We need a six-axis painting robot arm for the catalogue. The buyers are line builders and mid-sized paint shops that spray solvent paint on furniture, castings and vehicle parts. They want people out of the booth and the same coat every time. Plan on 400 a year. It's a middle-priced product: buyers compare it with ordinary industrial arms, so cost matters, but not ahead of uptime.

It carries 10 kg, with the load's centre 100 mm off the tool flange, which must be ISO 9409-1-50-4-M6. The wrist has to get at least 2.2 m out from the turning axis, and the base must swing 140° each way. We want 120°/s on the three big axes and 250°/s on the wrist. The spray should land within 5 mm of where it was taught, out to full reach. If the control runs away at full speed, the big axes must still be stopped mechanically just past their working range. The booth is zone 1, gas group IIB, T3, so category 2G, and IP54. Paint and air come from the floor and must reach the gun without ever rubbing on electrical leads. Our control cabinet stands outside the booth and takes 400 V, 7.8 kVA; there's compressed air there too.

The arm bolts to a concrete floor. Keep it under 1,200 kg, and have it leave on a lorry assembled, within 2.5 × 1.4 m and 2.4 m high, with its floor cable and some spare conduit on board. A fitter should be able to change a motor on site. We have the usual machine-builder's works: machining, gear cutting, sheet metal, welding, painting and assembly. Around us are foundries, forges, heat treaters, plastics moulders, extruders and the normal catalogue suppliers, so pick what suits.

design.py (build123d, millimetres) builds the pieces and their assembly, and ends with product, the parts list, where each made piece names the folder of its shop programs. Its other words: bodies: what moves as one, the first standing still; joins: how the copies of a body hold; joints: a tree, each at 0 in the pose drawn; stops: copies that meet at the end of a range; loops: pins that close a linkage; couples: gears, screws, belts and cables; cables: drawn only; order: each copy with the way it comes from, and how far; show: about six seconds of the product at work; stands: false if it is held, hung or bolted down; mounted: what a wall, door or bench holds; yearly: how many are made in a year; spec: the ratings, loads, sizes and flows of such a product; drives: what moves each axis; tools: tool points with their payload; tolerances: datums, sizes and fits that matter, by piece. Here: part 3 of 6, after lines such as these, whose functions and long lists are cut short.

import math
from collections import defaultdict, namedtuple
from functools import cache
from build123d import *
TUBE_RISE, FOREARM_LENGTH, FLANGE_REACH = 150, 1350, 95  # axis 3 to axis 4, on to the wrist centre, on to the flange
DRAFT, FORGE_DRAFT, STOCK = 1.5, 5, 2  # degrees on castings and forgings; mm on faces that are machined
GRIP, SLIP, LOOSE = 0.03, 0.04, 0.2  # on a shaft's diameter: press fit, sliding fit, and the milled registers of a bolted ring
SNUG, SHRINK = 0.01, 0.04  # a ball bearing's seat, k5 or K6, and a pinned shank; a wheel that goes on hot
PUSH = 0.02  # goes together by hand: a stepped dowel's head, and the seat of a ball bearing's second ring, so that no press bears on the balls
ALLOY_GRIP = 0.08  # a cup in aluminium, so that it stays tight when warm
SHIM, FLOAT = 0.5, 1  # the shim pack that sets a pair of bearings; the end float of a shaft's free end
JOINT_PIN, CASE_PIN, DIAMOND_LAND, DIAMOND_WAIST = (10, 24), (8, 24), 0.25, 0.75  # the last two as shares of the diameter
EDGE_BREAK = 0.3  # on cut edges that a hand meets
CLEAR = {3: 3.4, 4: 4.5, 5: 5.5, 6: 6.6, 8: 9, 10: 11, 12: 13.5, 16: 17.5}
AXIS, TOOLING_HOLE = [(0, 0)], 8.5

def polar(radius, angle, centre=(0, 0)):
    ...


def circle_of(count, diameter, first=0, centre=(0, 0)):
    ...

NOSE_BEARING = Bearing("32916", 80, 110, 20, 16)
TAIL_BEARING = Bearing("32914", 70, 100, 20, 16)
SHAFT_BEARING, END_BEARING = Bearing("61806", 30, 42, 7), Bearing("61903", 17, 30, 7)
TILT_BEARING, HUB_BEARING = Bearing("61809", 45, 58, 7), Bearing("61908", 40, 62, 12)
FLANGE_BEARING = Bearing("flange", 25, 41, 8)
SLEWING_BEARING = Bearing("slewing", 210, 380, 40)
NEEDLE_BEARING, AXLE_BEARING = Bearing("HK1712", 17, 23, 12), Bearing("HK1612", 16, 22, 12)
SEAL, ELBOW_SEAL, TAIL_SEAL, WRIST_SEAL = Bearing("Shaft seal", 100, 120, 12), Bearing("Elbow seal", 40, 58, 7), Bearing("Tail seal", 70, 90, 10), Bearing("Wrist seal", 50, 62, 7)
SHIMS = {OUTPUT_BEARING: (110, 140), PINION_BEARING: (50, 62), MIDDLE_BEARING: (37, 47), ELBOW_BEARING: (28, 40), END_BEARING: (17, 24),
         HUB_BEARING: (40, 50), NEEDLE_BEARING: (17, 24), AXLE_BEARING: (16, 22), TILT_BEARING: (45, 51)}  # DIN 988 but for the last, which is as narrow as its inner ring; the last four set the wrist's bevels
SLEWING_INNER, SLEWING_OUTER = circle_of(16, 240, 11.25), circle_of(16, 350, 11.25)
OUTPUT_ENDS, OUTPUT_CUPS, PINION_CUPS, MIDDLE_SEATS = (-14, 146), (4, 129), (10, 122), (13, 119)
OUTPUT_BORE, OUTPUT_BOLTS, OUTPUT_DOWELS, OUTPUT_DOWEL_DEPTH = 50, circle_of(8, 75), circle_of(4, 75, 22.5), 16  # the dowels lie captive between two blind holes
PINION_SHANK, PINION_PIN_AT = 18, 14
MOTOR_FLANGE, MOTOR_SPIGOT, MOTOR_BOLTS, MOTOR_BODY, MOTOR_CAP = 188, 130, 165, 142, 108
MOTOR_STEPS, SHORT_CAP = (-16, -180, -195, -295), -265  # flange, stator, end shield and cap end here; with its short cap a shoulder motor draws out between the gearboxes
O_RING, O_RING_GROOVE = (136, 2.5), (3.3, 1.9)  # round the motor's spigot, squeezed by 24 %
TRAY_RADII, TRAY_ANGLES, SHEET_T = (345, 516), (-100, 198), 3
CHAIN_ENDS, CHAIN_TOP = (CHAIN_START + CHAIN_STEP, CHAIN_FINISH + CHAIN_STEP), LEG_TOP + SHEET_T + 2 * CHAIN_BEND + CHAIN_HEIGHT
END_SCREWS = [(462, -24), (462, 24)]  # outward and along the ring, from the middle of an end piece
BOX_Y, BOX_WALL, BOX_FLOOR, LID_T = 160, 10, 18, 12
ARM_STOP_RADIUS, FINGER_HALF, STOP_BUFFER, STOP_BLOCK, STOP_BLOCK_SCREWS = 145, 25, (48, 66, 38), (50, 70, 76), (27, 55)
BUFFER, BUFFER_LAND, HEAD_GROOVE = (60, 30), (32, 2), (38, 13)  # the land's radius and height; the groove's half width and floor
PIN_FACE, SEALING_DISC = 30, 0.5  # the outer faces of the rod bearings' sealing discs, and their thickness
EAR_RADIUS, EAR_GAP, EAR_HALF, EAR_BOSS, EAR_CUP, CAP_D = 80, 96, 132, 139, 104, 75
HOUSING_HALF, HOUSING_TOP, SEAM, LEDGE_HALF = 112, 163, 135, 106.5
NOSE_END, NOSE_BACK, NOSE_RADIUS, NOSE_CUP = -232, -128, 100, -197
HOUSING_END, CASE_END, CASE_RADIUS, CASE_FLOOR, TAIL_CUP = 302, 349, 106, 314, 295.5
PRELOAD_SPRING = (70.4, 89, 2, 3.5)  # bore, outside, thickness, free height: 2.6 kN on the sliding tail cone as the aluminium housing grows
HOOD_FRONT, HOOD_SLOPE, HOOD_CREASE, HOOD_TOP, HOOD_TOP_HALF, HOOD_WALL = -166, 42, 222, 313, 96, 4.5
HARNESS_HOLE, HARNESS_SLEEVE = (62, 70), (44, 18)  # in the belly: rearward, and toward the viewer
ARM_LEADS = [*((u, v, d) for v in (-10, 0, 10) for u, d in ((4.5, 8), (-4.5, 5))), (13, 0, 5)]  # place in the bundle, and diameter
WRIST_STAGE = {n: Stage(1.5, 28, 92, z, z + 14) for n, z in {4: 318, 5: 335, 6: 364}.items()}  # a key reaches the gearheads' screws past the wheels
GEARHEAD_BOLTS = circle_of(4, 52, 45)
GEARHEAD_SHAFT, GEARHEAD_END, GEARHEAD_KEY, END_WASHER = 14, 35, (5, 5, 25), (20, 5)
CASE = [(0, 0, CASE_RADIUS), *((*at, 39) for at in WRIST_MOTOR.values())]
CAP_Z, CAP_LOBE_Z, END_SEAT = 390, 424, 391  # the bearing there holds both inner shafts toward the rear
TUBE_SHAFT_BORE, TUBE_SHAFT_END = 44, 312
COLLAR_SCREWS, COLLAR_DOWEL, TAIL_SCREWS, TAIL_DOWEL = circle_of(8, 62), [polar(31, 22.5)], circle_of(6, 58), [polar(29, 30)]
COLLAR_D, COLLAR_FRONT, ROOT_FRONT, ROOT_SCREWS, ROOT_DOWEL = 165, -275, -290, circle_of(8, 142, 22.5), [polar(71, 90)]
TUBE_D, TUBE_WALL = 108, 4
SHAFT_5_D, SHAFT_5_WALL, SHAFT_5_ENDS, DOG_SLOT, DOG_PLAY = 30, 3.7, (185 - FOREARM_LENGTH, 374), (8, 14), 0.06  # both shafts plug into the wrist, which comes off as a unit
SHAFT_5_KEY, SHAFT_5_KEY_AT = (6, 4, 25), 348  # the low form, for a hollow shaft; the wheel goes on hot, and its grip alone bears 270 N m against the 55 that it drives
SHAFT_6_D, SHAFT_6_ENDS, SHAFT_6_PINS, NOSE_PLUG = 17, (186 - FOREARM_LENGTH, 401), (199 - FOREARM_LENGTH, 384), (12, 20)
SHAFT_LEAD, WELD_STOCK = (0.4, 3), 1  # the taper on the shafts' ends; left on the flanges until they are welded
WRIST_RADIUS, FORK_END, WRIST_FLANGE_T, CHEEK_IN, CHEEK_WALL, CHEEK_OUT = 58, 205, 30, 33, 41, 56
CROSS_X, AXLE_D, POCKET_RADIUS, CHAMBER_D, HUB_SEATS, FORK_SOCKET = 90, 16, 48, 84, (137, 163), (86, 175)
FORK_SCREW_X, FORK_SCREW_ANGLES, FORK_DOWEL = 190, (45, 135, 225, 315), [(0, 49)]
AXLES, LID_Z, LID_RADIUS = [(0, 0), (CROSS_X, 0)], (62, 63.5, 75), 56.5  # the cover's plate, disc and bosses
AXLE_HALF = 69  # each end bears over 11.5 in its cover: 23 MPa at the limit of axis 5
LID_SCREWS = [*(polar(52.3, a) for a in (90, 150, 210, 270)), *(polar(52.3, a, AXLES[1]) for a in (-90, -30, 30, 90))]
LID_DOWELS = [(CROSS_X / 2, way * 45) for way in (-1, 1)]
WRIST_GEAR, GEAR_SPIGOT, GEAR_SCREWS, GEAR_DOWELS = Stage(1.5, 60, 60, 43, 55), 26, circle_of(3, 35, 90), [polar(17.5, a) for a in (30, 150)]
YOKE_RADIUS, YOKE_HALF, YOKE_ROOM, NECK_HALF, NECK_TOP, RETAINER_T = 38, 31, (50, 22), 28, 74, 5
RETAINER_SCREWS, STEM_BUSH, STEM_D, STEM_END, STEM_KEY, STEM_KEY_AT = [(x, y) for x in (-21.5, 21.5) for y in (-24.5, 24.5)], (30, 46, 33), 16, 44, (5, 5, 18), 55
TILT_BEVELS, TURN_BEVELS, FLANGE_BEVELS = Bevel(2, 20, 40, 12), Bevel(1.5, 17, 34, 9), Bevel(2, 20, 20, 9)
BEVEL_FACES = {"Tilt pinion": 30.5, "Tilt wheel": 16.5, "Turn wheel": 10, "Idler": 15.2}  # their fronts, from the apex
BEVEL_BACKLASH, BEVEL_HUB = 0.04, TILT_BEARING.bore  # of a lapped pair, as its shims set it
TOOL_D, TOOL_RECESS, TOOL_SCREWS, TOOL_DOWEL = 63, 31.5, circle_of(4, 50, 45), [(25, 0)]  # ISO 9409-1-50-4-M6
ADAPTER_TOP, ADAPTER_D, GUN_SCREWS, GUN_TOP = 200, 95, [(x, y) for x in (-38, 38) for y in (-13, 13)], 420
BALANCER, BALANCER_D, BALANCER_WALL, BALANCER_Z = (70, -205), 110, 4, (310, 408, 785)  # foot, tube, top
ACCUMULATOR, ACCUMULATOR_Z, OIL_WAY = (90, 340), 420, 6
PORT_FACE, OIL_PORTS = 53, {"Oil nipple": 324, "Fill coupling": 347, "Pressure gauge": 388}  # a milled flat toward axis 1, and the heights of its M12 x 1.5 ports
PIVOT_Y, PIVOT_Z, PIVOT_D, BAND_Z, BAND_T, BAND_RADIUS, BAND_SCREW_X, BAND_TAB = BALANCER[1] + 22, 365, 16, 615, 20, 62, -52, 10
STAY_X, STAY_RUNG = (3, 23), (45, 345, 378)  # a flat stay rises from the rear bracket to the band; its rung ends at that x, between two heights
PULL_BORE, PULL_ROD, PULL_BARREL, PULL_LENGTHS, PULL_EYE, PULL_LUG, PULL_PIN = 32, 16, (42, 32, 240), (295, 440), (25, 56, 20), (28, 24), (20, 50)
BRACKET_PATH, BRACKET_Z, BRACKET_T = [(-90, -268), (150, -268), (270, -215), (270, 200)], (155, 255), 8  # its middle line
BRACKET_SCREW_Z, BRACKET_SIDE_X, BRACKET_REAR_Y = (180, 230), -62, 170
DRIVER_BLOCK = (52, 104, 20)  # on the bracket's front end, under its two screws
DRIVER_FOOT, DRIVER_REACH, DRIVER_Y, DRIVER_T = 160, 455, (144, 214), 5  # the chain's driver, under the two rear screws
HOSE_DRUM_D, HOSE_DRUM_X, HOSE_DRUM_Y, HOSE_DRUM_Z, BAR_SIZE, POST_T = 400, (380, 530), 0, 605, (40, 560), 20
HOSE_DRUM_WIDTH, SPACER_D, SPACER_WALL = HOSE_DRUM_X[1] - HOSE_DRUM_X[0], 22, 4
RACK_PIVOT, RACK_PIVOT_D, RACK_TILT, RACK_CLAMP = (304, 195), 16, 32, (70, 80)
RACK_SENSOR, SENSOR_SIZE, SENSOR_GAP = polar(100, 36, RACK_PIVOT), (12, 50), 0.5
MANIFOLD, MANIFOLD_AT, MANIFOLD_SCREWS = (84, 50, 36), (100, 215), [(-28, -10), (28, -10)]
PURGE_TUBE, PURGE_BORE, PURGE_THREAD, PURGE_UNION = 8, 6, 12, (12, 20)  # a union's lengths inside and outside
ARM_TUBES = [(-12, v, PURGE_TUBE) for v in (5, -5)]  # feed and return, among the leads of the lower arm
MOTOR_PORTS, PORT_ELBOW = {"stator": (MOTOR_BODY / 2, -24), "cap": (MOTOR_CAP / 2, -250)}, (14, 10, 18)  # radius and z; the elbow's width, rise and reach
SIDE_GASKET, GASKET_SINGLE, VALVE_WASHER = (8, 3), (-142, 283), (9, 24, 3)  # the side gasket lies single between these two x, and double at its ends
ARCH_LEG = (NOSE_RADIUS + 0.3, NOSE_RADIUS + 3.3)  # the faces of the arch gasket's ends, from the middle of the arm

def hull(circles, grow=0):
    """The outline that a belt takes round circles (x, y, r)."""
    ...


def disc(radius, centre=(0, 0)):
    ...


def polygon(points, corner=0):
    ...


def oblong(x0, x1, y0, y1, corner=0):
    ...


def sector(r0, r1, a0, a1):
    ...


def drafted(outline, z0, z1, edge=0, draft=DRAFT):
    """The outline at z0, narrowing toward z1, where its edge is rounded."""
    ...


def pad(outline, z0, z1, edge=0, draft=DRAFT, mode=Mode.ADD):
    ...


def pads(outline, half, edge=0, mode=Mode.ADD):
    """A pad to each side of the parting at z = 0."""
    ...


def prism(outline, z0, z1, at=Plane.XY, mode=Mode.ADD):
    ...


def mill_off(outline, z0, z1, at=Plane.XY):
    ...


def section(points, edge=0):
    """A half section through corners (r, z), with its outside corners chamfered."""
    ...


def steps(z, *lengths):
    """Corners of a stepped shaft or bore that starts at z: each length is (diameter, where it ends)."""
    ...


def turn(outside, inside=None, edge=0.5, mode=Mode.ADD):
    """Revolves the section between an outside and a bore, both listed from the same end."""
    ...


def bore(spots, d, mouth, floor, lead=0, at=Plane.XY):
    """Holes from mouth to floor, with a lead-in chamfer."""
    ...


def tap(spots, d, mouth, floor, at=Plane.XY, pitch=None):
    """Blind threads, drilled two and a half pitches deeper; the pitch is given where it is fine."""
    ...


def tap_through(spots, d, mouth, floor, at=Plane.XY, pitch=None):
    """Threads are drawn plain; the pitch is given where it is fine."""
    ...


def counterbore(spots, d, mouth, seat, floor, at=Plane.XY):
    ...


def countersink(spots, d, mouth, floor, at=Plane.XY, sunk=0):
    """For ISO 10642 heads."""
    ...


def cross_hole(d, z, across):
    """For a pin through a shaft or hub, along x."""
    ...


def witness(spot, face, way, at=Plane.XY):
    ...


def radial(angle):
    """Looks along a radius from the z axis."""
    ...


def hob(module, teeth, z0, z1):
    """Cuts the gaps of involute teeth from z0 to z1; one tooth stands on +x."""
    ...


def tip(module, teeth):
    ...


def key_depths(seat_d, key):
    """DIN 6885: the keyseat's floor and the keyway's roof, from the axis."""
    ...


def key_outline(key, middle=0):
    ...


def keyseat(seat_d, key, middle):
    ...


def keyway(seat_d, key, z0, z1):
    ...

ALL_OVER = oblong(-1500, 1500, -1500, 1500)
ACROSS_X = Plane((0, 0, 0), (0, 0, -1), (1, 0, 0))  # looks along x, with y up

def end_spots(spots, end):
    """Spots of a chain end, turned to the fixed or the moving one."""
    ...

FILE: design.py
# ================================================================ axes 4 to 6: shafts and spur gears
def make_axis_4_wheel():
    stage = WRIST_STAGE[4]
    with BuildPart() as wheel:
        turn(steps(TUBE_SHAFT_END, (TAIL_BEARING.bore - SLIP, stage.z0), (tip(stage.module, stage.wheel), stage.z1)),
             steps(TUBE_SHAFT_END, (38, stage.z1 - SHAFT_BEARING.width), (SHAFT_BEARING.outside + PUSH, stage.z1)))
        hob(stage.module, stage.wheel, stage.z0, stage.z1)
        counterbore(TAIL_SCREWS, 6, stage.z1, stage.z1 - 7, TUBE_SHAFT_END)
        bore(TAIL_DOWEL, 6, TUBE_SHAFT_END, stage.z1)
    return wheel.part


def make_axis_5_wheel():
    """Its hub lies between the inner rings of the shaft's two bearings."""
    stage, start, end = WRIST_STAGE[5], WRIST_STAGE[4].z1, WRIST_STAGE[6].z0
    with BuildPart() as wheel:
        turn(steps(start, (36, stage.z0), (tip(stage.module, stage.wheel), stage.z1), (46, end - 3), (36, end)), steps(start, (SHAFT_5_D - SHRINK, end)))
        keyway(SHAFT_5_D, SHAFT_5_KEY, start, end)
        hob(stage.module, stage.wheel, stage.z0, stage.z1)
    return wheel.part


def make_axis_6_wheel():
    """It runs on the end of the axis 5 shaft. Wheels and bearings of both shafts stand shoulder to shoulder, from the axis 4 wheel to the rear cap."""
    stage = WRIST_STAGE[6]
    with BuildPart() as wheel:
        turn(steps(stage.z0, (tip(stage.module, stage.wheel), stage.z1), (46, stage.z1 + 2), (30, END_SEAT - 2.5), (22, END_SEAT - SHIM)),
             steps(stage.z0, (SHAFT_BEARING.outside + PUSH, stage.z0 + SHAFT_BEARING.width), (38, SHAFT_5_ENDS[1] + 1), (SHAFT_6_D, END_SEAT - SHIM)))
        hob(stage.module, stage.wheel, stage.z0, stage.z1)
        cross_hole(5, SHAFT_6_PINS[1], 30)
    return wheel.part


def pinion_end(axis):
    """Beyond the gearhead's shaft, so that the end washer clamps the pinion."""
    return max(WRIST_STAGE[axis].z1, HOUSING_END + GEARHEAD_END) + 1


def make_wrist_pinion(axis):
    stage, start, end = WRIST_STAGE[axis], HOUSING_END + 7, pinion_end(axis)
    rear_hub = [(28, end)] * (end > stage.z1 + 1)
    with BuildPart() as pinion:
        turn(steps(start, (28, stage.z0 - 1), (tip(stage.module, stage.pinion), stage.z1 + 1), *rear_hub), steps(start, (GEARHEAD_SHAFT, end)))
        keyway(GEARHEAD_SHAFT, GEARHEAD_KEY, start, end)
        hob(stage.module, stage.pinion, stage.z0 - 1, stage.z1 + 1)
    return pinion.part


def make_end_washer():
    outside, thickness = END_WASHER
    with BuildPart() as washer:
        prism(disc(outside / 2), 0, thickness)
        bore(AXIS, CLEAR[5], thickness, 0)
    return washer.part


def make_tube_shaft():
    with BuildPart() as shaft:
        turn(steps(NOSE_END, (NOSE_BEARING.bore, NOSE_CUP + 5), (72, TAIL_CUP - 16), (TAIL_BEARING.bore - SLIP, TUBE_SHAFT_END)), steps(NOSE_END, (TUBE_SHAFT_BORE, TUBE_SHAFT_END)))
        tap(COLLAR_SCREWS, 8, NOSE_END, NOSE_END + 18)
        bore(COLLAR_DOWEL, 8, NOSE_END, NOSE_END + 13, 0.5)
        tap(TAIL_SCREWS, 6, TUBE_SHAFT_END, TUBE_SHAFT_END - 14)
        bore(TAIL_DOWEL, 6, TUBE_SHAFT_END, TUBE_SHAFT_END - 11, 0.5)
    return shaft.part


def make_collar():
    cone = NOSE_CUP - NOSE_BEARING.width
    with BuildPart() as collar:
        turn(steps(COLLAR_FRONT, (COLLAR_D, NOSE_END - 3), (SEAL.bore, cone - 2), (92, cone)), steps(COLLAR_FRONT, (90, COLLAR_FRONT + 16), (TUBE_SHAFT_BORE, NOSE_END), (NOSE_BEARING.bore + SLIP, cone)), 1)
        counterbore(COLLAR_SCREWS, 8, COLLAR_FRONT + 16, NOSE_END - 25, NOSE_END)
        bore(COLLAR_DOWEL, 8, NOSE_END, NOSE_END - 13, 0.5)
        tap(ROOT_SCREWS, 8, COLLAR_FRONT, COLLAR_FRONT + 17)
        bore(ROOT_DOWEL, 8, COLLAR_FRONT, COLLAR_FRONT + 13, 0.5)
        witness((0, NOSE_END - 9), COLLAR_D / 2, -1, radial(90))
    return collar.part


TUBE_ENDS = (FORK_END + WRIST_FLANGE_T - FOREARM_LENGTH, ROOT_FRONT - 14)
TUBE_SPIGOT = TUBE_D - 2 * TUBE_WALL - 0.4


def weld_step(z, way):
    """Corners of the chamfered step that a flange's hub makes over the end of the forearm's tube."""
    return [(TUBE_D / 2 + 0.5, z), (TUBE_D / 2 + 1, z + 0.5 * way)]


def make_root_flange():
    """Its face and spigot are cut after welding, square to the tube."""
    face, spigot, radius, edge = COLLAR_FRONT, 90 - 2 * SLIP, (COLLAR_D - 5) / 2, 0.5
    rim = [(TUBE_D / 2 + 1, ROOT_FRONT), (radius - edge, ROOT_FRONT), (radius, ROOT_FRONT + edge), (radius, face - edge), (radius - edge - WELD_STOCK, face + WELD_STOCK)]
    with BuildPart() as flange:
        turn(steps(TUBE_ENDS[1] - 10, (TUBE_SPIGOT, TUBE_ENDS[1])) + weld_step(TUBE_ENDS[1], 1) + rim + steps(face + WELD_STOCK, (90 + 2 * WELD_STOCK, face + 4)), steps(TUBE_ENDS[1] - 10, (78, face + 4)), 0)
        mill_off(disc(COLLAR_D) - disc(spigot / 2), face, face + 4)
        bore(ROOT_SCREWS, CLEAR[8], face, ROOT_FRONT)
        bore(ROOT_DOWEL, 8, face, ROOT_FRONT, 0.5)
    return flange.part


def make_forearm_tube():
    with BuildPart() as tube:
        turn(steps(TUBE_ENDS[0], (TUBE_D, TUBE_ENDS[1])), steps(TUBE_ENDS[0], (TUBE_D - 2 * TUBE_WALL, TUBE_ENDS[1])), 0)
    return tube.part


def make_wrist_flange():
    """Its face and spigot are cut after welding, to the forearm's length. The spigot retains the wrist's pinion bearings, and the bore guides the shafts."""
    face, (socket, front) = FORK_END - FOREARM_LENGTH, FORK_SOCKET
    front -= FOREARM_LENGTH
    with BuildPart() as flange:
        turn([*steps(front, (socket + 2 * WELD_STOCK, face - WELD_STOCK)), (TUBE_D / 2 + 1, face - WELD_STOCK), *weld_step(TUBE_ENDS[0], -1)[::-1], *steps(TUBE_ENDS[0], (TUBE_SPIGOT, TUBE_ENDS[0] + 10))],
             [*steps(front, (HUB_BEARING.outside - 6, face), (SHAFT_5_D + 2, face + 12)), (38, TUBE_ENDS[0] + 10)], 0)
        mill_off(disc(TUBE_D) - disc(socket / 2 - SLIP), face, front)
        bore(FORK_DOWEL, 6, face, face + 11)
        for angle in FORK_SCREW_ANGLES:
            tap_through([(0, FORK_SCREW_X - FOREARM_LENGTH)], 8, socket / 2, HUB_BEARING.outside / 2 - 4, radial(angle))
    return flange.part


def tapered_ends(d, front, rear):
    less, length = SHAFT_LEAD
    return [(d / 2 - less, front), (d / 2, front + length), (d / 2, rear - length), (d / 2 - less, rear)]


def make_axis_5_shaft():
    """Two slots in its front end take the dogs of the tilt pinion."""
    (front, rear), (wide, deep) = SHAFT_5_ENDS, DOG_SLOT
    with BuildPart() as shaft:
        turn(tapered_ends(SHAFT_5_D, front, rear), steps(front, (SHAFT_5_D - 2 * SHAFT_5_WALL, rear)), 0)
        for way in (-1, 1):
            mill_off(hull([(0, front + z, wide / 2) for z in (-wide, deep - wide / 2)]), way * 9, way * SHAFT_5_D / 2, Plane.YZ)
        keyseat(SHAFT_5_D, SHAFT_5_KEY, SHAFT_5_KEY_AT)
    return shaft.part


def make_axis_6_shaft():
    """The slotted nose of the turn pinion plugs into its front end, over a pin."""
    (front, rear), (d, length) = SHAFT_6_ENDS, NOSE_PLUG
    with BuildPart() as shaft:
        turn(tapered_ends(SHAFT_6_D, front, rear), edge=0)
        bore(AXIS, d, front, front + length + 2, 0.5)
        cross_hole(4, SHAFT_6_PINS[0], SHAFT_6_D)
        cross_hole(5, SHAFT_6_PINS[1], SHAFT_6_D)
    return shaft.part


# ================================================================ wrist
@cache
def wrist_fork_body():
    """x rearward, y up, z along axis 5."""
    half, round_half = CHEEK_OUT + STOCK, TUBE_D / 2 + 2
    rows = [(-70, half, 70, 4), (CROSS_X + 42, half, 70, 4), (CROSS_X + 60, half, WRIST_RADIUS + 1, 22), (FORK_SOCKET[1], round_half, round_half, round_half - 1), (FORK_END + 4, round_half, round_half, round_half - 1)]
    with BuildPart() as body:
        add(Solid.make_loft([ACROSS_X.offset(x) * oblong(-wide, wide, -high, high, corner).outer_wire() for x, wide, high, corner in rows], ruled=True))
        pads(hull([(0, 0, WRIST_RADIUS), (FORK_END + 50, 0, WRIST_RADIUS)]), CHEEK_OUT + 10, mode=Mode.INTERSECT)
        pads(oblong(-100, FORK_END + 3.5, -100, 100), CHEEK_OUT + 10, mode=Mode.INTERSECT)
    return body.part


@cache
def wrist_gap_core():
    """The room in which the yoke swings."""
    with BuildPart() as core:
        pads(oblong(-80, CROSS_X + 20, -80, 80), CHEEK_IN)
        add(drafted(hull([(CROSS_X, 0, 47), *((CROSS_X + 35, way * 50, 47) for way in (-1, 1))]), -CHEEK_IN - 1, CHEEK_IN + 1, draft=0), mode=Mode.SUBTRACT)
    return core.part


@cache
def wrist_fork_core():
    """Both gear pockets, the bevels' chamber between them, and the way to the forearm."""
    with BuildPart() as core:
        for way in (-1, 1):
            for outline in (*(disc(POCKET_RADIUS + 0.4, at) for at in AXLES), oblong(20, CROSS_X - 20, -26, 26)):
                for end in (CHEEK_WALL, CHEEK_OUT + 18):
                    pad(outline, way * (CHEEK_OUT + STOCK), way * end)
        pads(disc(CHAMBER_D / 2 - 2.5, AXLES[1]), CHEEK_WALL + 1)
        add(ACROSS_X.location * Solid.revolve(section([(0, CROSS_X), (27, CROSS_X), (28, FORK_SOCKET[1] + 3), (39, FORK_SOCKET[1] + 3), (39, FORK_END + 25), (0, FORK_END + 25)]), 360, Axis.Z))
    return core.part


def fork_screw_plane(angle):
    return Plane(ACROSS_X.location * radial(angle).location)


def make_wrist_fork():
    socket, floor = FORK_SOCKET
    with BuildPart() as fork:
        add(wrist_fork_body())
        add([wrist_gap_core(), wrist_fork_core()], mode=Mode.SUBTRACT)
        mill_off(ALL_OVER, FORK_END, FORK_END + 4, ACROSS_X)
        bore(AXIS, socket, FORK_END, floor - 0.2, 1, ACROSS_X)
        bore(AXIS, HUB_BEARING.outside, floor - 0.2, HUB_SEATS[0], 0.5, ACROSS_X)
        bore(FORK_DOWEL, 6, FORK_END, FORK_END - 11, 0.5, ACROSS_X)
        for angle in FORK_SCREW_ANGLES:
            countersink([(0, FORK_SCREW_X)], 8, TUBE_D / 2 + 2.5, socket / 2 - 1, fork_screw_plane(angle), 1)
        for way in (-1, 1):
            mill_off(ALL_OVER, way * CHEEK_OUT, way * (CHEEK_OUT + STOCK))
            bore(AXLES[:1], WRIST_SEAL.outside, way * CHEEK_WALL, way * CHEEK_IN, 0.5)
            bore(AXLES[1:], CHAMBER_D, way * CHEEK_WALL, 0)
            tap(LID_SCREWS, 4, way * CHEEK_OUT, way * (CHEEK_OUT - 11))
            bore(LID_DOWELS, 8, way * CHEEK_OUT, way * (CHEEK_OUT - 11), 0.5)
    return fork.part


@cache
def wrist_cover_body():
    plate, raised, boss = LID_Z
    with BuildPart() as body:
        pad(hull([(*at, LID_RADIUS) for at in AXLES]), CHEEK_OUT - STOCK, plate)
        pad(disc(46), plate - 1, raised, draft=20)
        for at, radius in zip(AXLES, (22, 16)):
            pad(disc(radius, at), plate - 1, boss, 1.5, 5)
    return body.part


def make_wrist_cover():
    """Closes a gear pocket on sealant, and holds one end of both axles in blind holes."""
    with BuildPart() as cover:
        add(wrist_cover_body())
        mill_off(ALL_OVER, CHEEK_OUT, CHEEK_OUT - STOCK)
        bore(AXLES, 30, CHEEK_OUT, CHEEK_OUT + SHIM)
        bore(AXLES, AXLE_D, CHEEK_OUT + SHIM, AXLE_HALF + 0.6, 0.5)
        bore(LID_DOWELS, 8, CHEEK_OUT, LID_Z[0], 0.5)
        bore(LID_SCREWS, CLEAR[4], CHEEK_OUT, LID_Z[0])
        witness((-52, 0), LID_Z[0], -1)
    return cover.part


def make_wrist_gear():
    """One of four; screwed and pinned to the hub behind it."""
    module, teeth, _, z0, z1 = WRIST_GEAR
    with BuildPart() as gear:
        turn(steps(z0 - 3, (GEAR_SPIGOT - SLIP, z0), (tip(module, teeth), z1)), steps(z0 - 3, (AXLE_BEARING.outside, z1)))
        hob(module, teeth, z0, z1)
        counterbore(GEAR_SCREWS, 5, z1, z1 - 5.5, z0)
        bore(GEAR_DOWELS, 5, z1, z0)
    return gear.part


def make_trunnion():
    """Joins the yoke to its gear through the fork's far cheek, whose seal runs on it."""
    end = WRIST_GEAR.z0
    with BuildPart() as trunnion:
        turn(steps(YOKE_HALF - 4, (GEAR_SPIGOT - SLIP, YOKE_HALF), (WRIST_SEAL.bore, end)), steps(YOKE_HALF - 4, (AXLE_D + 1, end - 3.5), (GEAR_SPIGOT, end)))
        bore(GEAR_SCREWS, CLEAR[5], end, YOKE_HALF)
        bore(GEAR_DOWELS, 5, end, YOKE_HALF)
    return trunnion.part


FAR_FACE = Plane((0, 0, 0), (1, 0, 0), (0, 1, 0))  # in the yoke's coordinates: looks along axis 5, as its gear does


def make_yoke():
    """A closed drum round the last bevel pair: z toward the tool, y along axis 5."""
    (room, floor), (_, bush, bush_end) = YOKE_ROOM, STEM_BUSH
    with BuildPart() as yoke:
        with BuildSketch(Plane.XZ) as outline:
            Circle(YOKE_RADIUS)
            Rectangle(2 * NECK_HALF, NECK_TOP, align=(Align.CENTER, Align.MIN))
            fillet(outline.vertices().filter_by_position(Axis.Y, 1, YOKE_RADIUS), 11)
        extrude(amount=YOKE_HALF, both=True)
        bore(AXIS, TILT_BEARING.outside, YOKE_HALF, YOKE_HALF - TILT_BEARING.width, 0.5, Plane.XZ)
        bore(AXIS, room, YOKE_HALF - TILT_BEARING.width, -floor, at=Plane.XZ)
        bore(AXIS, GEAR_SPIGOT, YOKE_HALF, floor, 0.5, FAR_FACE)
        tap_through(GEAR_SCREWS, 5, YOKE_HALF, floor, FAR_FACE)
        bore(GEAR_DOWELS, 5, YOKE_HALF, floor, 0.5, FAR_FACE)
        bore(AXIS, bush, NECK_TOP, bush_end, 0.5)
        bore(AXIS, bush - 2.5, bush_end, 11)
        tap(RETAINER_SCREWS, 4, NECK_TOP, NECK_TOP - 9)
        witness((0, NECK_TOP - 5), NECK_HALF, -1, Plane.YZ)
        witness((0, NECK_TOP - 10), YOKE_HALF, -1, Plane.XZ)
    return yoke.part


def make_bearing_retainer():
    with BuildPart() as retainer:
        prism(oblong(-NECK_HALF, NECK_HALF, -YOKE_HALF, YOKE_HALF, 3), NECK_TOP, NECK_TOP + RETAINER_T)
        bore(AXIS, 36, NECK_TOP + RETAINER_T, NECK_TOP)
        countersink(RETAINER_SCREWS, 4, NECK_TOP + RETAINER_T, NECK_TOP)
    return retainer.part


FLANGE_SEAT, FLANGE_SCREW_Z = NECK_TOP - FLANGE_BEARING.width, FLANGE_REACH - 12


def make_stem_bush():
    """Seats the flange's bearing, and carries the flange bevel's hub close to its teeth."""
    inside, outside, end = STEM_BUSH
    with BuildPart() as bush:
        turn(steps(end, (outside + GRIP, NECK_TOP)), steps(end, (inside, end + 20), (36, FLANGE_SEAT), (FLANGE_BEARING.outside, NECK_TOP)))
    return bush.part


def make_tool_flange():
    """Its stem is keyed in the flange bevel, and a screw through it clamps the bearing between the two."""
    with BuildPart() as flange:
        turn(steps(STEM_END, (STEM_D - SNUG, FLANGE_SEAT + 0.5), (FLANGE_BEARING.bore - PUSH, NECK_TOP), (30, NECK_TOP + 7), (TOOL_D, FLANGE_REACH)))
        bore(AXIS, TOOL_RECESS, FLANGE_REACH, FLANGE_REACH - 6, 0.5)
        counterbore(AXIS, 6, FLANGE_REACH - 6, FLANGE_SCREW_Z, STEM_END)
        keyseat(STEM_D, STEM_KEY, STEM_KEY_AT)
        tap_through(TOOL_SCREWS, 6, FLANGE_REACH, NECK_TOP + 7)
        bore(TOOL_DOWEL, 6, FLANGE_REACH, NECK_TOP + 7)
        witness((0, NECK_TOP + 10), TOOL_D / 2, -1, Plane.YZ)
    return flange.part


def make_hub_spacer():
    """Between the outer rings of the tilt pinion's bearings."""
    with BuildPart() as spacer:
        turn(steps(HUB_SEATS[0] + HUB_BEARING.width, (HUB_BEARING.outside - LOOSE, HUB_SEATS[1])), steps(HUB_SEATS[0] + HUB_BEARING.width, (HUB_BEARING.outside - 6, HUB_SEATS[1])))
    return spacer.part


def make_gun_adapter():
    with BuildPart() as adapter:
        turn(steps(FLANGE_REACH - 4, (TOOL_RECESS - SLIP, FLANGE_REACH), (TOOL_D, ADAPTER_TOP - 24), (ADAPTER_D, ADAPTER_TOP)), steps(FLANGE_REACH - 4, (24, ADAPTER_TOP)), 1)
        counterbore(TOOL_SCREWS, 6, ADAPTER_TOP, FLANGE_REACH + 50, FLANGE_REACH)
        bore(TOOL_DOWEL, 6, FLANGE_REACH, FLANGE_REACH + 11, 0.5)
        tap(GUN_SCREWS, 6, ADAPTER_TOP, ADAPTER_TOP - 14)
    return adapter.part


# ================================================================ balancer, about its own upright axis
BALANCER_BORE = BALANCER_D - 2 * BALANCER_WALL
CAP_SCREW_Z, BALANCER_CAP_SCREWS = BALANCER_Z[2] - 8, (30, 150)


def make_balancer_base():
    """The accumulator screws into its top, and the burst disc into its bottom; hose, fill coupling and gauge seal on its flat."""
    foot, tube, _ = BALANCER_Z
    ports = [(0, z) for z in OIL_PORTS.values()]
    with BuildPart() as base:
        turn(steps(foot, (BALANCER_D + 8, foot + 36), (BALANCER_D + 1, tube), (BALANCER_BORE - 0.4, ACCUMULATOR_Z)))
        mill_off(oblong(-40, 40, foot - 20, tube - 6), PORT_FACE, BALANCER_D / 2 + 4, radial(90))
        tap(AXIS, 16, ACCUMULATOR_Z, ACCUMULATOR_Z - 14, pitch=1.5)
        tap(AXIS, 12, foot, foot + 12, pitch=1.5)
        bore(AXIS, OIL_WAY + 4, ACCUMULATOR_Z - 14, foot + 12)
        tap(ports, 12, PORT_FACE, PORT_FACE - 12, at=radial(90), pitch=1.5)
        bore(ports, OIL_WAY, PORT_FACE - 12, 0, at=radial(90))
        bore([(PIVOT_Y - BALANCER[1], PIVOT_Z)], PIVOT_D, -56, 56, at=Plane.YZ)
    return base.part


def make_balancer_tube():
    _, start, end = BALANCER_Z
    with BuildPart() as tube:
        turn(steps(start, (BALANCER_D, end)), steps(start, (BALANCER_BORE, end)), 0)
        for angle in BALANCER_CAP_SCREWS:
            bore([(0, CAP_SCREW_Z)], CLEAR[5], BALANCER_D / 2, BALANCER_BORE / 2 - 1, at=radial(angle))
    return tube.part


def make_balancer_cap():
    """Keeps the dust off the accumulator's gas valve, and carries no load."""
    end = BALANCER_Z[2]
    with BuildPart() as cap:
        turn(steps(end - 16, (BALANCER_BORE - 0.3, end), (BALANCER_D + 6, end + 10)), [(BALANCER_BORE / 2 - 9, end - 16), (BALANCER_BORE / 2 - 9, end - 1), (0, end - 1), (0, end + 5), (48, end + 5), (48, end + 10)])
        for angle in BALANCER_CAP_SCREWS:
            tap_through([(0, CAP_SCREW_Z)], 5, BALANCER_BORE / 2, BALANCER_BORE / 2 - 10, at=radial(angle))
    return cap.part


STAY_Y, STAY_SCREW = BRACKET_PATH[0][1] + BRACKET_T / 2, [(sum(STAY_X) / 2, BAND_Z)]


def make_balancer_band():
    """In the turntable's coordinates: holds the tube to the near gearbox and to the stay."""
    with BuildPart() as band:
        tabs = [oblong(BAND_SCREW_X - 16, BALANCER[0] - 20, -BOX_Y, BAND_TAB - BOX_Y), oblong(STAY_X[0], BALANCER[0] - 30, STAY_Y, STAY_Y + 24)]
        prism(disc(BAND_RADIUS, BALANCER) + tabs, -BAND_T / 2, BAND_T / 2)
        bore([BALANCER], BALANCER_D + LOOSE, BAND_T / 2, -BAND_T / 2)
        countersink([(BAND_SCREW_X, 0)], 8, BOX_Y - BAND_TAB, BOX_Y, Plane.XZ)
        tap([(STAY_SCREW[0][0], 0)], 8, -STAY_Y, -STAY_Y - 15, Plane.XZ)
    return band.part


def make_balancer_stay():
    """x rearward, y up."""
    end, *rung = STAY_RUNG
    with BuildPart() as stay:
        prism(oblong(*STAY_X, BRACKET_Z[1], BAND_Z + 15) + oblong(STAY_X[0], end, *rung), 0, BRACKET_T)
        bore(STAY_SCREW, CLEAR[8], BRACKET_T, 0)
    return stay.part


# ================================================================ rear bracket and hose drum
def make_rear_bracket():
    with BuildPart() as bracket:
        with BuildSketch(Plane.XY.offset(BRACKET_Z[0])):
            with BuildLine():
                FilletPolyline(*BRACKET_PATH, radius=2 * BRACKET_T)
                offset(amount=BRACKET_T / 2, side=Side.BOTH, kind=Kind.INTERSECTION)
            make_face()
            x, y = BRACKET_PATH[0][0], BRACKET_PATH[-1][1]
            add([oblong(x - 10, x, -400, 0), oblong(0, 400, y, y + 10)], mode=Mode.SUBTRACT)
        extrude(amount=BRACKET_Z[1] - BRACKET_Z[0])
        cut = bracket.faces().filter_by(Plane.XY) + [bracket.faces().sort_by(Axis.X)[0], bracket.faces().sort_by(Axis.Y)[-1]]
        chamfer(cut.edges(), EDGE_BREAK)
        bore([(BRACKET_SIDE_X, z) for z in BRACKET_SCREW_Z], CLEAR[12], BRACKET_T / 2 - BRACKET_PATH[0][1], -BRACKET_T / 2 - BRACKET_PATH[0][1], at=Plane.XZ)
        bore([(BRACKET_REAR_Y, z) for z in BRACKET_SCREW_Z], CLEAR[12], POST_X, POST_X - BRACKET_T, at=Plane.YZ)
        bore([(MANIFOLD_AT[0] + y, MANIFOLD_AT[1] + z) for y, z in MANIFOLD_SCREWS], CLEAR[8], POST_X, POST_X - BRACKET_T, at=Plane.YZ)
    return bracket.part


def make_driver_block():
    wide, high, thick = DRIVER_BLOCK
    with BuildPart() as block:
        prism(oblong(-wide / 2, wide / 2, -high / 2, high / 2, 5), 0, thick)
        bore([(0, z - sum(BRACKET_SCREW_Z) / 2) for z in BRACKET_SCREW_Z], CLEAR[12], thick, 0)
    return block.part


POST_X = BRACKET_PATH[-1][0] + BRACKET_T / 2
BAR_X = HOSE_DRUM_X[0] - BRACKET_T
RACK_SCREW = polar(*RACK_CLAMP, RACK_PIVOT)


def make_chain_driver():
    """An angle; the chain's moving end hangs under its arm."""
    top = CHAIN_TOP + DRIVER_T
    outside, inside = oblong(POST_X, 600, 0, top, 2 * DRIVER_T), oblong(POST_X + DRIVER_T, 600, 0, CHAIN_TOP, DRIVER_T)
    with BuildPart() as driver:
        prism((outside & oblong(0, DRIVER_REACH, DRIVER_FOOT, 400)) - inside, -DRIVER_Y[1], -DRIVER_Y[0], Plane.XZ)
        bore([(BRACKET_REAR_Y, z) for z in BRACKET_SCREW_Z], CLEAR[12], POST_X + DRIVER_T, POST_X, at=Plane.YZ)
        bore(end_spots(END_SCREWS, 1), CLEAR[8], top, CHAIN_TOP)
    return driver.part

def make_rack_lug():
    """x rearward, y up. The ends of its slot stop the rack."""
    (radius, upright), half = RACK_CLAMP, CLEAR[16] / 2
    slack = math.degrees((half - 8) / radius)
    first, last = upright - RACK_TILT + slack, upright - slack
    ends = [polar(radius, angle, RACK_PIVOT) for angle in (first, last)]
    with BuildPart() as lug:
        prism(hull([(POST_X, BRACKET_Z[0] + 30, 22), (POST_X, BRACKET_Z[1] - 30, 22), (*RACK_PIVOT, 28), (*RACK_SENSOR, 14), *((*end, 24) for end in ends)]) & oblong(POST_X, 500, 0, 500), 0, POST_T)
        mill_off(Pos(*RACK_PIVOT) * sector(radius - half, radius + half, first, last) + [disc(half, end) for end in ends], 0, POST_T)
        tap_through([RACK_PIVOT], 12, POST_T, 0)
        tap_through([RACK_SENSOR], SENSOR_SIZE[0], POST_T, 0, pitch=1)
    return lug.part


def make_post():
    """x rearward, y up."""
    (x, z), top = RACK_PIVOT, HOSE_DRUM_Z - HOSE_DRUM_D / 2 + 10
    with BuildPart() as post:
        prism(disc(22, RACK_PIVOT) + polygon([(x - 22, z), (x + 22, z), (x + 32, z + 65), (BAR_X, top - 70), (BAR_X, top), (BAR_X - 25, top), (x - 20, z + 80)]), -POST_T / 2, POST_T / 2)
        bore([RACK_PIVOT], RACK_PIVOT_D, POST_T / 2, -POST_T / 2, 0.5)
        tap_through([RACK_SCREW], 16, POST_T / 2, -POST_T / 2)
    return post.part


def make_drum_bar():
    with BuildPart() as bar:
        with BuildSketch():
            RectangleRounded(*BAR_SIZE, 3)
        extrude(amount=BRACKET_T)
        bore(AXIS, CLEAR[12], BRACKET_T, 0)
    return bar.part


def make_hose_drum():
    with BuildPart() as drum:
        turn(steps(0, (HOSE_DRUM_D, HOSE_DRUM_WIDTH)), steps(0, (HOSE_DRUM_D - 2 * SHEET_T, HOSE_DRUM_WIDTH)), EDGE_BREAK)
    return drum.part


def make_drum_spacer():
    with BuildPart() as spacer:
        turn(steps(0, (SPACER_D, HOSE_DRUM_WIDTH)), steps(0, (SPACER_D - 2 * SPACER_WALL, HOSE_DRUM_WIDTH)), 0)
    return spacer.part


# ================================================================ bought parts
HEADS = {3: (5.5, 2.5), 4: (7, 3), 5: (8.5, 4), 6: (10, 5), 8: (13, 6), 10: (16, 8), 12: (18, 10), 16: (24, 14)}  # ISO 4762: head, key


def hexagon(across_flats):
    return polygon(circle_of(6, across_flats / math.cos(math.pi / 6)))


def make_screw(d, length):
    head, key = HEADS[d]
    with BuildPart() as screw:
        turn(steps(-length, (d, 0), (head, d)), edge=min(0.1 * d, 0.6))
        mill_off(hexagon(key), 0.45 * d, d)
    return screw.part


def make_button_screw(d, length):
    head = 1.9 * d if d < 6 else 1.75 * d
    with BuildPart() as screw:
        turn([(d / 2, -length), (d / 2, 0), (head / 2, 0), (head / 2, 0.1 * d), (0.38 * head, 0.36 * d), (0.21 * head, 0.55 * d)], edge=0)
        mill_off(hexagon(0.6 * d), 0.2 * d, d)
    return screw.part


def make_countersunk_screw(d, length):
    with BuildPart() as screw:
        turn([(d / 2, -length), (d / 2, -0.62 * d), (1.12 * d, 0)], edge=0)
        mill_off(hexagon(0.6 * d), -0.45 * d, 0)
    return screw.part


def make_nut(d):
    """With a nylon insert."""
    across, high = {6: (10, 5.2), 8: (13, 6.8), 12: (18, 10.8)}[d]
    with BuildPart() as nut:
        prism(hexagon(across), 0, high)
        turn([(0.47 * across, high), (0.4 * across, high + 0.3 * d)], edge=0)
        bore(AXIS, d, high + 0.3 * d, 0)
    return nut.part


def make_dowel(d, length):
    with BuildPart() as dowel:
        turn(steps(0, (d, length)), edge=0.1 * d)
    return dowel.part


def make_stepped_dowel(d, length, grip=0):
    """Its shank is tight in the first piece, and the second piece is pushed over its head."""
    with BuildPart() as dowel:
        turn(steps(0, (d + grip, length / 2), (d - PUSH, length)), edge=0.1 * d)
    return dowel.part


def make_diamond_pin(d, length, collar=0, thick=0):
    """Its shank is pressed in below z = 0; the lands of its head lie on y."""
    radius, land, waist = (d - SLIP) / 2, DIAMOND_LAND * d / 2, DIAMOND_WAIST * d / 2
    apex = math.sqrt(radius ** 2 - land ** 2) * waist / (waist - land)
    shank = [(d + 2 * SNUG, -thick), (collar, -0.1)] if collar else [(d + GRIP, 0)]
    with BuildPart() as pin:
        turn(steps(-length / 2, *shank, (2 * radius, length / 2)), edge=0.1 * d)
        mill_off(disc(d) - polygon([(waist, 0), (0, apex), (-waist, 0), (0, -apex)]), -0.5, length / 2)
    return pin.part


def make_wrist_axle():
    with BuildPart() as axle:
        turn(steps(0, (AXLE_D, 2 * AXLE_HALF)))
    return axle.part


def make_set_screw(d, length):
    with BuildPart() as screw:
        turn(steps(-length, (d, 0)), edge=0.6)
        mill_off(hexagon(d / 2), -0.6 * d, 0)
    return screw.part


def make_harness_liner():
    """Hangs by its collar in the output wheel of axis 1."""
    top, end = OUTPUT_ENDS
    with BuildPart() as liner:
        turn(steps(top - 2, (OUTPUT_BORE + 5, top), (OUTPUT_BORE + 2 * GRIP, end)), steps(top - 2, (OUTPUT_BORE - 4, end)))
    return liner.part


def make_ring(bore_d, outside, width):
    with BuildPart() as ring:
        turn(steps(0, (outside, width)), steps(0, (bore_d, width)), 0.25)
    return ring.part


def make_shim(bearing):
    bore_d, outside = SHIMS[bearing]
    with BuildPart() as shim:
        turn(steps(0, (outside - 0.2, SHIM)), steps(0, (bore_d + 0.1, SHIM)), 0)
    return shim.part


def make_o_ring(bore_d, cord):
    with BuildPart() as ring:
        Torus((bore_d + cord) / 2, cord / 2)
    return ring.part


def make_needle_bearing(bearing):
    """A drawn cup comes oversize, and its seat closes it."""
    _, d, outside, width, _ = bearing
    return make_ring(d, outside + 2 * GRIP, width)


def make_key(key):
    """Lies on x = 0, along z."""
    with BuildPart() as bar:
        prism(key_outline(key), 0, key[1], Plane.YZ)
    return bar.part


def ball_row(bearing, play):
    """Corners of the track between a ball bearing's rings; the balls are drawn as a ridge on the inner one."""
    _, d, outside, width, _ = bearing
    land, rise = d / 2 + 0.27 * (outside - d) + play, 0.08 * (outside - d)
    return [(land, 0), (land, 0.3 * width), (land + rise, 0.5 * width), (land, 0.7 * width), (land, width)]


def make_outer_ring(bearing):
    """Drawn with the grip of its seat. A taper roller's cup has its back on z = 0."""
    _, d, outside, width, cup = bearing
    depth = (outside - d) / 2
    with BuildPart() as ring:
        turn(steps(0, (outside + (ALLOY_GRIP if bearing in (NOSE_BEARING, TAIL_BEARING) else GRIP if cup else SNUG), cup or width)), [(outside / 2 - 0.32 * depth, 0), (outside / 2 - 0.13 * depth, cup)] if cup else ball_row(bearing, 0.05), 0.3)
    return ring.part


def make_inner_ring(bearing):
    """Drawn with the grip of its journal. A taper roller's cone has its back on z = width; its rollers are drawn as one cone."""
    _, d, outside, width, cup = bearing
    depth = (outside - d) / 2
    track = lambda z: (outside / 2 - (0.32 - 0.19 * z / cup) * depth - 0.05, z)
    with BuildPart() as ring:
        if cup:
            turn([(d / 2 + 0.3 * depth, 1), (d / 2 + 0.3 * depth, 2.5), track(2.5), track(cup - 0.5), (d / 2 + 0.45 * depth, cup + 1.5), (d / 2 + 0.45 * depth, width)], steps(1, (d - GRIP, width)), 0.5)
        else:
            turn(ball_row(bearing, 0), steps(0, (d - SNUG, width)), 0.3)
    return ring.part


def make_circlip():
    """DIN 471, 25 x 1.2."""
    lugs = [polar(15, way * 16) for way in (-1, 1)]
    with BuildPart() as clip:
        prism(sector(11.95, 14.6, 6, 354), 0, 1.2)
        extrude([disc(2.2, lug) for lug in lugs], 1.2)
        bore(lugs, 2, 1.2, 0)
    return clip.part


def make_crossed_roller(bearing, outer):
    """The row of rollers is drawn as a ridge on the inner ring."""
    _, d, outside, width, _ = bearing
    middle, ridge, play = (d + outside) / 4 + (bearing is SLEWING_BEARING), 0.25 * width, 0.25 if outer else -0.25
    track = [(middle + play, 0), (middle + play, width / 2 - ridge), (middle + play + ridge, width / 2), (middle + play, width / 2 + ridge), (middle + play, width)]
    with BuildPart() as ring:
        turn(*((steps(0, (outside + SNUG, width)), track) if outer else (track, steps(0, (d - SNUG, width)))), 0.4)
        if bearing is SLEWING_BEARING and outer:
            counterbore(SLEWING_OUTER, 12, width, width - 13, 0)
        elif bearing is SLEWING_BEARING:
            bore(SLEWING_INNER, 12, width, 0)
    return ring.part


def make_shaft_seal(size):
    """The air side lies on z = 0."""
    r, h, w = size.bore / 2, (size.outside - size.bore) / 2, size.width
    with BuildPart() as seal:
        revolve(section([(r + a * h, b * w) for a, b in [(0.26, 0), (0.93, 0), (1.015, 0.1), (1.015, 1), (0.72, 1), (0.72, 0.28), (0.36, 0.28), (0.42, 0.95), (0.27, 0.95), (0, 0.72), (0.24, 0.28)]]), Axis.Z)
    return seal.part


def make_preload_spring():
    """As fitted: its inner edge bears on z = 0."""
    bore_d, outside, thickness, _ = PRELOAD_SPRING
    cone = WRIST_STAGE[4].z0 - TAIL_CUP - TAIL_BEARING.width - thickness
    under = [(bore_d / 2, 0), (bore_d / 2 + 1, 0), (outside / 2 - 1, cone), (outside / 2, cone)]
    with BuildPart() as spring:
        turn([(r, z + thickness) for r, z in under], under, 0)
    return spring.part


def make_arch_gasket():
    """On the nose, under the cover's arch; its ends are cut narrower, and run down the flats to the ledge."""
    legs = [oblong(way * ARCH_LEG[0], way * ARCH_LEG[1], SEAM - TUBE_RISE, 0) for way in (-1, 1)]
    with BuildPart() as gasket:
        prism(sector(NOSE_RADIUS, NOSE_RADIUS + 3, 9, 171), HOOD_FRONT + 2, NOSE_BACK - 4)
        prism(sector(NOSE_RADIUS, NOSE_RADIUS + 3, 0, 180) + legs, HOOD_FRONT + 2, GASKET_SINGLE[0])
    return gasket.part


def make_side_gasket():
    """On the ledge, inside the cover's rim, from the arch gasket to the case gasket; x along the arm, y across it."""
    (high, thick), front = SIDE_GASKET, HOOD_FRONT + HOOD_WALL + 1
    with BuildPart() as gasket:
        prism(oblong(front, CASE_END, 0, LEDGE_HALF + thick, 10) & oblong(front, CASE_END - 11, ARCH_LEG[1], 200), -high / 2, high / 2)
        for x0, x1, face in ((*GASKET_SINGLE, LEDGE_HALF), (GASKET_SINGLE[1], HOUSING_END, CASE_RADIUS - 1), (HOUSING_END, CASE_END, CASE_RADIUS - 1.8)):
            mill_off(oblong(x0, x1, 0, face), -high / 2, high / 2)
    return gasket.part


def make_case_gasket():
    """On the gear case, under the cover's rear arch."""
    with BuildPart() as gasket:
        prism((hull(CASE, 3.8) - hull(CASE, -0.2)) & oblong(-200, 200, SEAM - TUBE_RISE, 200), CASE_END - 11, CASE_END - 1)
    return gasket.part


def make_harness_sleeve():
    """A rubber insert, which seals round each lead and grips it."""
    d, length = HARNESS_SLEEVE
    with BuildPart() as sleeve:
        turn(steps(0, (d + 2, length)))
        for u, v, lead in ARM_LEADS + ARM_TUBES:
            bore([(u, v)], lead, length, 0)
    return sleeve.part


def make_elbow_cap():
    """A rubber-covered end cap, 0.3 tight in its bore."""
    with BuildPart() as cap:
        turn(steps(EAR_BOSS - 8, (CAP_D + 0.3, EAR_BOSS)), [(CAP_D / 2 - 2.5, EAR_BOSS - 8), (CAP_D / 2 - 2.5, EAR_BOSS - 2.5), (0, EAR_BOSS - 2.5), (0, EAR_BOSS)])
    return cap.part


def purge_elbow(radius, z):
    """A push-in elbow on a motor's +y side; its tube leaves along x."""
    wide, rise, reach = PORT_ELBOW
    prism(oblong(-wide / 2, wide / 2, radius - 1, radius + rise + wide / 2), z - wide / 2, z + wide / 2)
    prism(disc(wide / 2 - 1, (radius + rise, z)), 0, reach, Plane.YZ)
    bore([(radius + rise, z)], PURGE_BORE, reach, 0, at=Plane.YZ)
    bore([(0, z)], PURGE_TUBE, rise - radius, -radius - rise - PURGE_TUBE / 2, at=Plane.XZ)


def make_motor_part(part, cap=MOTOR_STEPS[-1]):
    """A main servo motor: its face lies on z = 0, its body toward -z."""
    flange, stator, shield, _ = MOTOR_STEPS
    with BuildPart() as motor:
        if part == "flange":
            turn(steps(flange, (MOTOR_FLANGE, 0), (MOTOR_SPIGOT - SLIP, 3.5)), steps(flange, (30.4, 3.5)), 1)
            bore(circle_of(4, MOTOR_BOLTS, 45), CLEAR[10], 0, flange)
            mill_off(disc(O_RING[0] / 2 + O_RING_GROOVE[0]) - disc(O_RING[0] / 2), 0, -O_RING_GROOVE[1])
        elif part == "stator":
            turn(steps(stator, (MOTOR_BODY, flange)), steps(stator, (MOTOR_BODY - 16, stator + 15), (82, flange - 15), (MOTOR_BODY - 16, flange)), 0)
        elif part == "end shield":
            turn(steps(shield, (MOTOR_BODY + 6, stator)), steps(shield, (30.4, stator)), 2)
            bore(circle_of(8, MOTOR_CAP - 9), 3, stator, shield)  # the purge air passes here, round the brake
        elif part == "brake":
            turn(steps(shield - 45, (96, shield)), steps(shield - 45, (30.4, shield)))
        elif part == "resolver":
            turn(steps(shield - 65, (52, shield - 45)), steps(shield - 65, (17.4, shield - 45)))
        elif part == "cap":
            turn(steps(cap, (MOTOR_CAP, shield)), [(0, cap), (0, cap + 3), (MOTOR_CAP / 2 - 3, cap + 3), (MOTOR_CAP / 2 - 3, shield)], 0)
            fillet(motor.edges().group_by(Axis.Z)[0], 6)
        elif part == "plug":
            prism(oblong(MOTOR_BODY / 2, MOTOR_BODY / 2 + 20, -17, 17, 3), stator + 10, stator + 70)
        else:
            turn(steps(shield - 64, (17, shield - 43), (30, stator + 18), (80, flange - 18), (30, 22)))
            bore(AXIS, PINION_SHANK + SNUG, 22, -6)
            cross_hole(5, PINION_PIN_AT, 30)
        if part in MOTOR_PORTS:
            purge_elbow(*MOTOR_PORTS[part])
    return motor.part


GEAR_MOTOR_STEPS = (-60, -135, -175, -200)  # gearhead, stator, brake and resolver end here


def make_gear_motor_part(part):
    """A wrist servo motor with its planetary gearhead: the face lies on z = 0, the body toward -z, and +x points away from the tube."""
    gearhead, stator, brake, resolver = GEAR_MOTOR_STEPS
    with BuildPart() as motor:
        if part == "gearhead":
            turn(steps(gearhead, (60, 0), (40 - SLIP, 3)), steps(gearhead, (10.4, gearhead + 6), (42, -12), (17.4, 3)))
            bore(GEARHEAD_BOLTS, 5, 0, -10)
        elif part == "output":
            turn(steps(gearhead + 21, (41.6, -13), (17, 7), (GEARHEAD_SHAFT - SNUG, GEARHEAD_END)))
            prism(key_outline(GEARHEAD_KEY, 21), 0, key_depths(GEARHEAD_SHAFT, GEARHEAD_KEY)[0] + GEARHEAD_KEY[1], Plane.YZ)
            bore(AXIS, 5, GEARHEAD_END, GEARHEAD_END - 12.5)  # DIN 332
        elif part == "stator":
            turn(steps(stator, (60, gearhead)), steps(stator, (10.4, stator + 6), (32, gearhead)))
        elif part == "brake":
            turn(steps(brake, (58, stator)), steps(brake, (10.4, stator)))
        elif part == "resolver":
            turn(steps(resolver, (60, brake)), [(0, resolver), (0, resolver + 4), (5.2, resolver + 4), (5.2, brake)])
            prism(oblong(25, 42, -10, 10, 2), resolver + 2, brake - 2)  # the plug
        else:
            turn(steps(resolver + 5, (10, stator + 8), (31, gearhead - 4), (10, gearhead + 20)))
    return motor.part


def bevel(bevels, teeth, mate, hub, front):
    """A straight bevel gear with its apex at the origin; hub: the corners (r, z) from behind its teeth round to its bore; front: where its face lies."""
    module, cone = bevels.module, math.atan2(teeth, mate)
    distance, base = module * math.hypot(teeth, mate) / 2, math.asin(math.sin(cone) * math.cos(math.radians(20)))
    toe, pitch_ray = 1 - bevels.face / distance, Vector(math.sin(cone), 0, math.cos(cone))
    spot = lambda rise: Vector(distance * math.sin(cone) + rise * math.cos(cone), 0, distance * math.cos(cone) - rise * math.sin(cone))
    involute = lambda a: math.acos(math.cos(a) / math.cos(base)) / math.sin(base) - math.acos(math.tan(base) / math.tan(a)) if a > base else 0  # on the sphere

    def on_flank(angle, way):
        half = way * ((math.pi / 2 - BEVEL_BACKLASH / 2 / module) / teeth + involute(cone) - involute(angle))
        ray = Vector(math.sin(angle) * math.cos(half), math.sin(angle) * math.sin(half), math.cos(angle))
        return ray * (distance / ray.dot(pitch_ray))

    foot, low, top = (cone + math.atan(rise * module / distance) for rise in (-1.7, -1.1, 0.9))
    low = max(low, base)
    angles = [low + (top - low) * (k / 5) ** 1.5 for k in range(6)]

    def outline(size):
        (foot_a, *up), (foot_b, *down) = ([on_flank(a, way) * size for a in (foot, *angles)] for way in (1, -1))
        return Wire([Edge.make_line(foot_b, foot_a), Edge.make_line(foot_a, up[0]), Edge.make_spline(up), Edge.make_line(up[-1], down[-1]), Edge.make_spline(down[::-1]), Edge.make_line(down[0], foot_b)])

    tooth = Solid.make_loft([outline(size) for size in (toe + 0.003, 0.997)], ruled=True)
    root, under = spot(-1.25 * module), spot(-2 * module)
    revolve(section([(hub[-1][0], front), (under.X * toe, front), (root.X * toe, root.Z * toe), (root.X, root.Z), (under.X, under.Z), *hub]), Axis.Z)
    add([tooth.rotate(Axis.Z, 360 * k / teeth) for k in range(teeth)])


def make_tilt_pinion():
    """Its socket and two dogs take the axis 5 shaft, and its bore carries the turn pinion."""
    front, back, mouth = SHAFT_5_ENDS[0] + FOREARM_LENGTH - CROSS_X, HUB_SEATS[0] - CROSS_X - SHIM, SHAFT_5_ENDS[0] + FOREARM_LENGTH - CROSS_X + DOG_SLOT[1] + 4
    hub, socket, wide = HUB_BEARING.bore / 2, (SHAFT_5_D + SLIP) / 2, (DOG_SLOT[0] - DOG_PLAY) / 2
    with BuildPart() as gear:
        bevel(TILT_BEVELS, TILT_BEVELS.pinion, TILT_BEVELS.wheel, [(21.8, 44), (21.8, back), (hub, back), (hub, mouth - 1), (hub - 1, mouth), (socket + 2.5, mouth), (socket, mouth - 3), (socket, front - FLOAT),
              *steps(front - FLOAT, (NEEDLE_BEARING.outside, 44))[:2], (NEEDLE_BEARING.bore / 2 + 0.5, 44)], BEVEL_FACES["Tilt pinion"])
        for way in (-1, 1):
            prism(polygon([(-wide, front - 2), (wide, front - 2), (wide, front + 9), (1, front + 12), (-1, front + 12), (-wide, front + 9)]), way * 11.8, way * (socket + 1), Plane.YZ)
    return gear.part


def make_bevel_wheel(name, bevels):
    """Its hub takes a needle bearing, and the spigot, screws and pins of a wrist gear."""
    hub, end = BEVEL_HUB / 2, WRIST_GEAR.z0
    shouldered = steps(24, (BEVEL_HUB - PUSH, YOKE_HALF + SHIM), (WRIST_SEAL.bore, end))  # its shoulder holds the yoke's bearing, and the yoke, toward the near cheek
    back = {"Tilt wheel": [(37, 26), (hub, 28), (hub, end)], "Turn wheel": [(hub, 17), (hub, end)], "Idler": [(19, 23.4), (hub - 0.6, 23.4), *shouldered]}[name]
    inside = steps(end, (GEAR_SPIGOT, end - 3.5), (AXLE_BEARING.outside, end - 4 - AXLE_BEARING.width), (AXLE_D + 1, 20))
    with BuildPart() as gear:
        bevel(bevels, bevels.wheel, bevels.pinion, [*back, *inside], BEVEL_FACES[name])
        bore(GEAR_SCREWS, 5, end, end - 11)
        bore(GEAR_DOWELS, 5, end, end - 9)
    return gear.part


def make_turn_pinion():
    shoulder, face, (d, length) = BEVEL_FACES["Tilt pinion"] - 1 - SHIM, SHAFT_6_ENDS[0] + FOREARM_LENGTH - CROSS_X, NOSE_PLUG
    nose, end = (d - SLIP) / 2, face + length
    with BuildPart() as gear:
        bevel(TURN_BEVELS, TURN_BEVELS.pinion, TURN_BEVELS.wheel, [(11, 28), (11, shoulder), *steps(shoulder, (NEEDLE_BEARING.bore - SNUG, face - FLOAT), (2 * nose, end - 2.5)), (nose - 2.5, end), (0, end)], 18.2)
        mill_off(oblong(-d, d, -2 - SNUG / 2, 2 + SNUG / 2), face + 9, end)
    return gear.part


def make_flange_bevel():
    hub = (STEM_BUSH[0] - SLIP) / 2
    with BuildPart() as gear:
        bevel(FLANGE_BEVELS, FLANGE_BEVELS.pinion, FLANGE_BEVELS.wheel, [(hub, 23.5), (hub, FLANGE_SEAT), *steps(FLANGE_SEAT, (STEM_D, STEM_END - 1), (6, 26)), (0, 26)], BEVEL_FACES["Idler"])
        keyway(STEM_D, STEM_KEY, STEM_END - 1, FLANGE_SEAT)
    return gear.part


def make_buffer():
    with BuildPart() as buffer:
        turn(steps(-11, (8, 0), BUFFER), edge=1)
    return buffer.part


def make_stop_buffer():
    high, wide, thick = STOP_BUFFER
    with BuildPart() as buffer:
        prism(oblong(-high / 2, high / 2, -wide / 2, wide / 2, 3), 0, thick)
        turn(steps(-9, (8, 2)), edge=0.6)
    return buffer.part


def make_sealing_disc(bearing):
    """Clamped on a cone's back, at z = 0; its rim runs on the cup's face."""
    _, d, outside, width, cup = bearing
    inner = [(d / 2 + 0.05, 0), (d / 2 + 0.3 * (outside - d), 0), (outside / 2 - 0.6, cup - width + 0.05)]
    with BuildPart() as shield:
        turn([(r, z + SEALING_DISC) for r, z in inner], inner, 0)
    return shield.part


def make_accumulator():
    """Its oil port points down from z = 0, and its gas valve up."""
    d, length = ACCUMULATOR
    with BuildPart() as accumulator:
        turn(steps(-12, (16, 0), (36, 12), (d, length), (16, length + 16)), steps(-12, (OIL_WAY, 30))[:2] + [(0, 30), (0, length + 16)], 1)
    return accumulator.part


def make_pull_barrel():
    """z runs from the pin of its fork toward the rod, and y along that pin."""
    d, start, end = PULL_BARREL
    floor, gland = PULL_LENGTHS[0] - end, PULL_LENGTHS[1] - end + 20
    with BuildPart() as barrel:
        turn(steps(start, (d, end)), [(0, start), (0, floor), *steps(floor, (PULL_BORE, gland), (PULL_ROD, end))])
        for way in (-1, 1):
            prism(hull([(0, 0, 18), (0, start + 8, 11)]), way * (PULL_LUG[1] / 2 + 0.1), way * (d / 2 + 1), Plane.XZ)
        bore(AXIS, PULL_PIN[0] + SLIP, -d, d, at=Plane.XZ)
        prism(disc(8, (0, gland + 8)), PULL_BORE / 2 + 1, d / 2 + 14, Plane.YZ)  # the oil port
        prism(Pos(0, gland + 8) * hexagon(8), -PULL_BORE / 2 - 1, -d / 2 - 9, Plane.YZ)  # the bleed screw, at the top of the oil
    return barrel.part


def make_pull_rod():
    """z runs from the middle of its eye, away from the piston."""
    eye_bore, eye, width = PULL_EYE
    with BuildPart() as rod:
        turn(steps(-PULL_BARREL[2], (PULL_BORE - 2 * SLIP, 20 - PULL_BARREL[2]), (PULL_ROD - SLIP, 4 - eye / 2)))
        prism(disc(eye / 2), -width / 2, width / 2, Plane.XZ)
        bore(AXIS, eye_bore, -width / 2, width / 2, at=Plane.XZ)
    return rod.part


def make_nipple(thread_d, inner, outer, bore_d):
    """A hose fitting: its thread runs down from z = 0."""
    with BuildPart() as nipple:
        turn(steps(-inner, (thread_d, 0), (thread_d - 2, outer)))
        prism(hexagon(thread_d + 6), 0, 7)
        bore(AXIS, bore_d, outer, -inner)
    return nipple.part
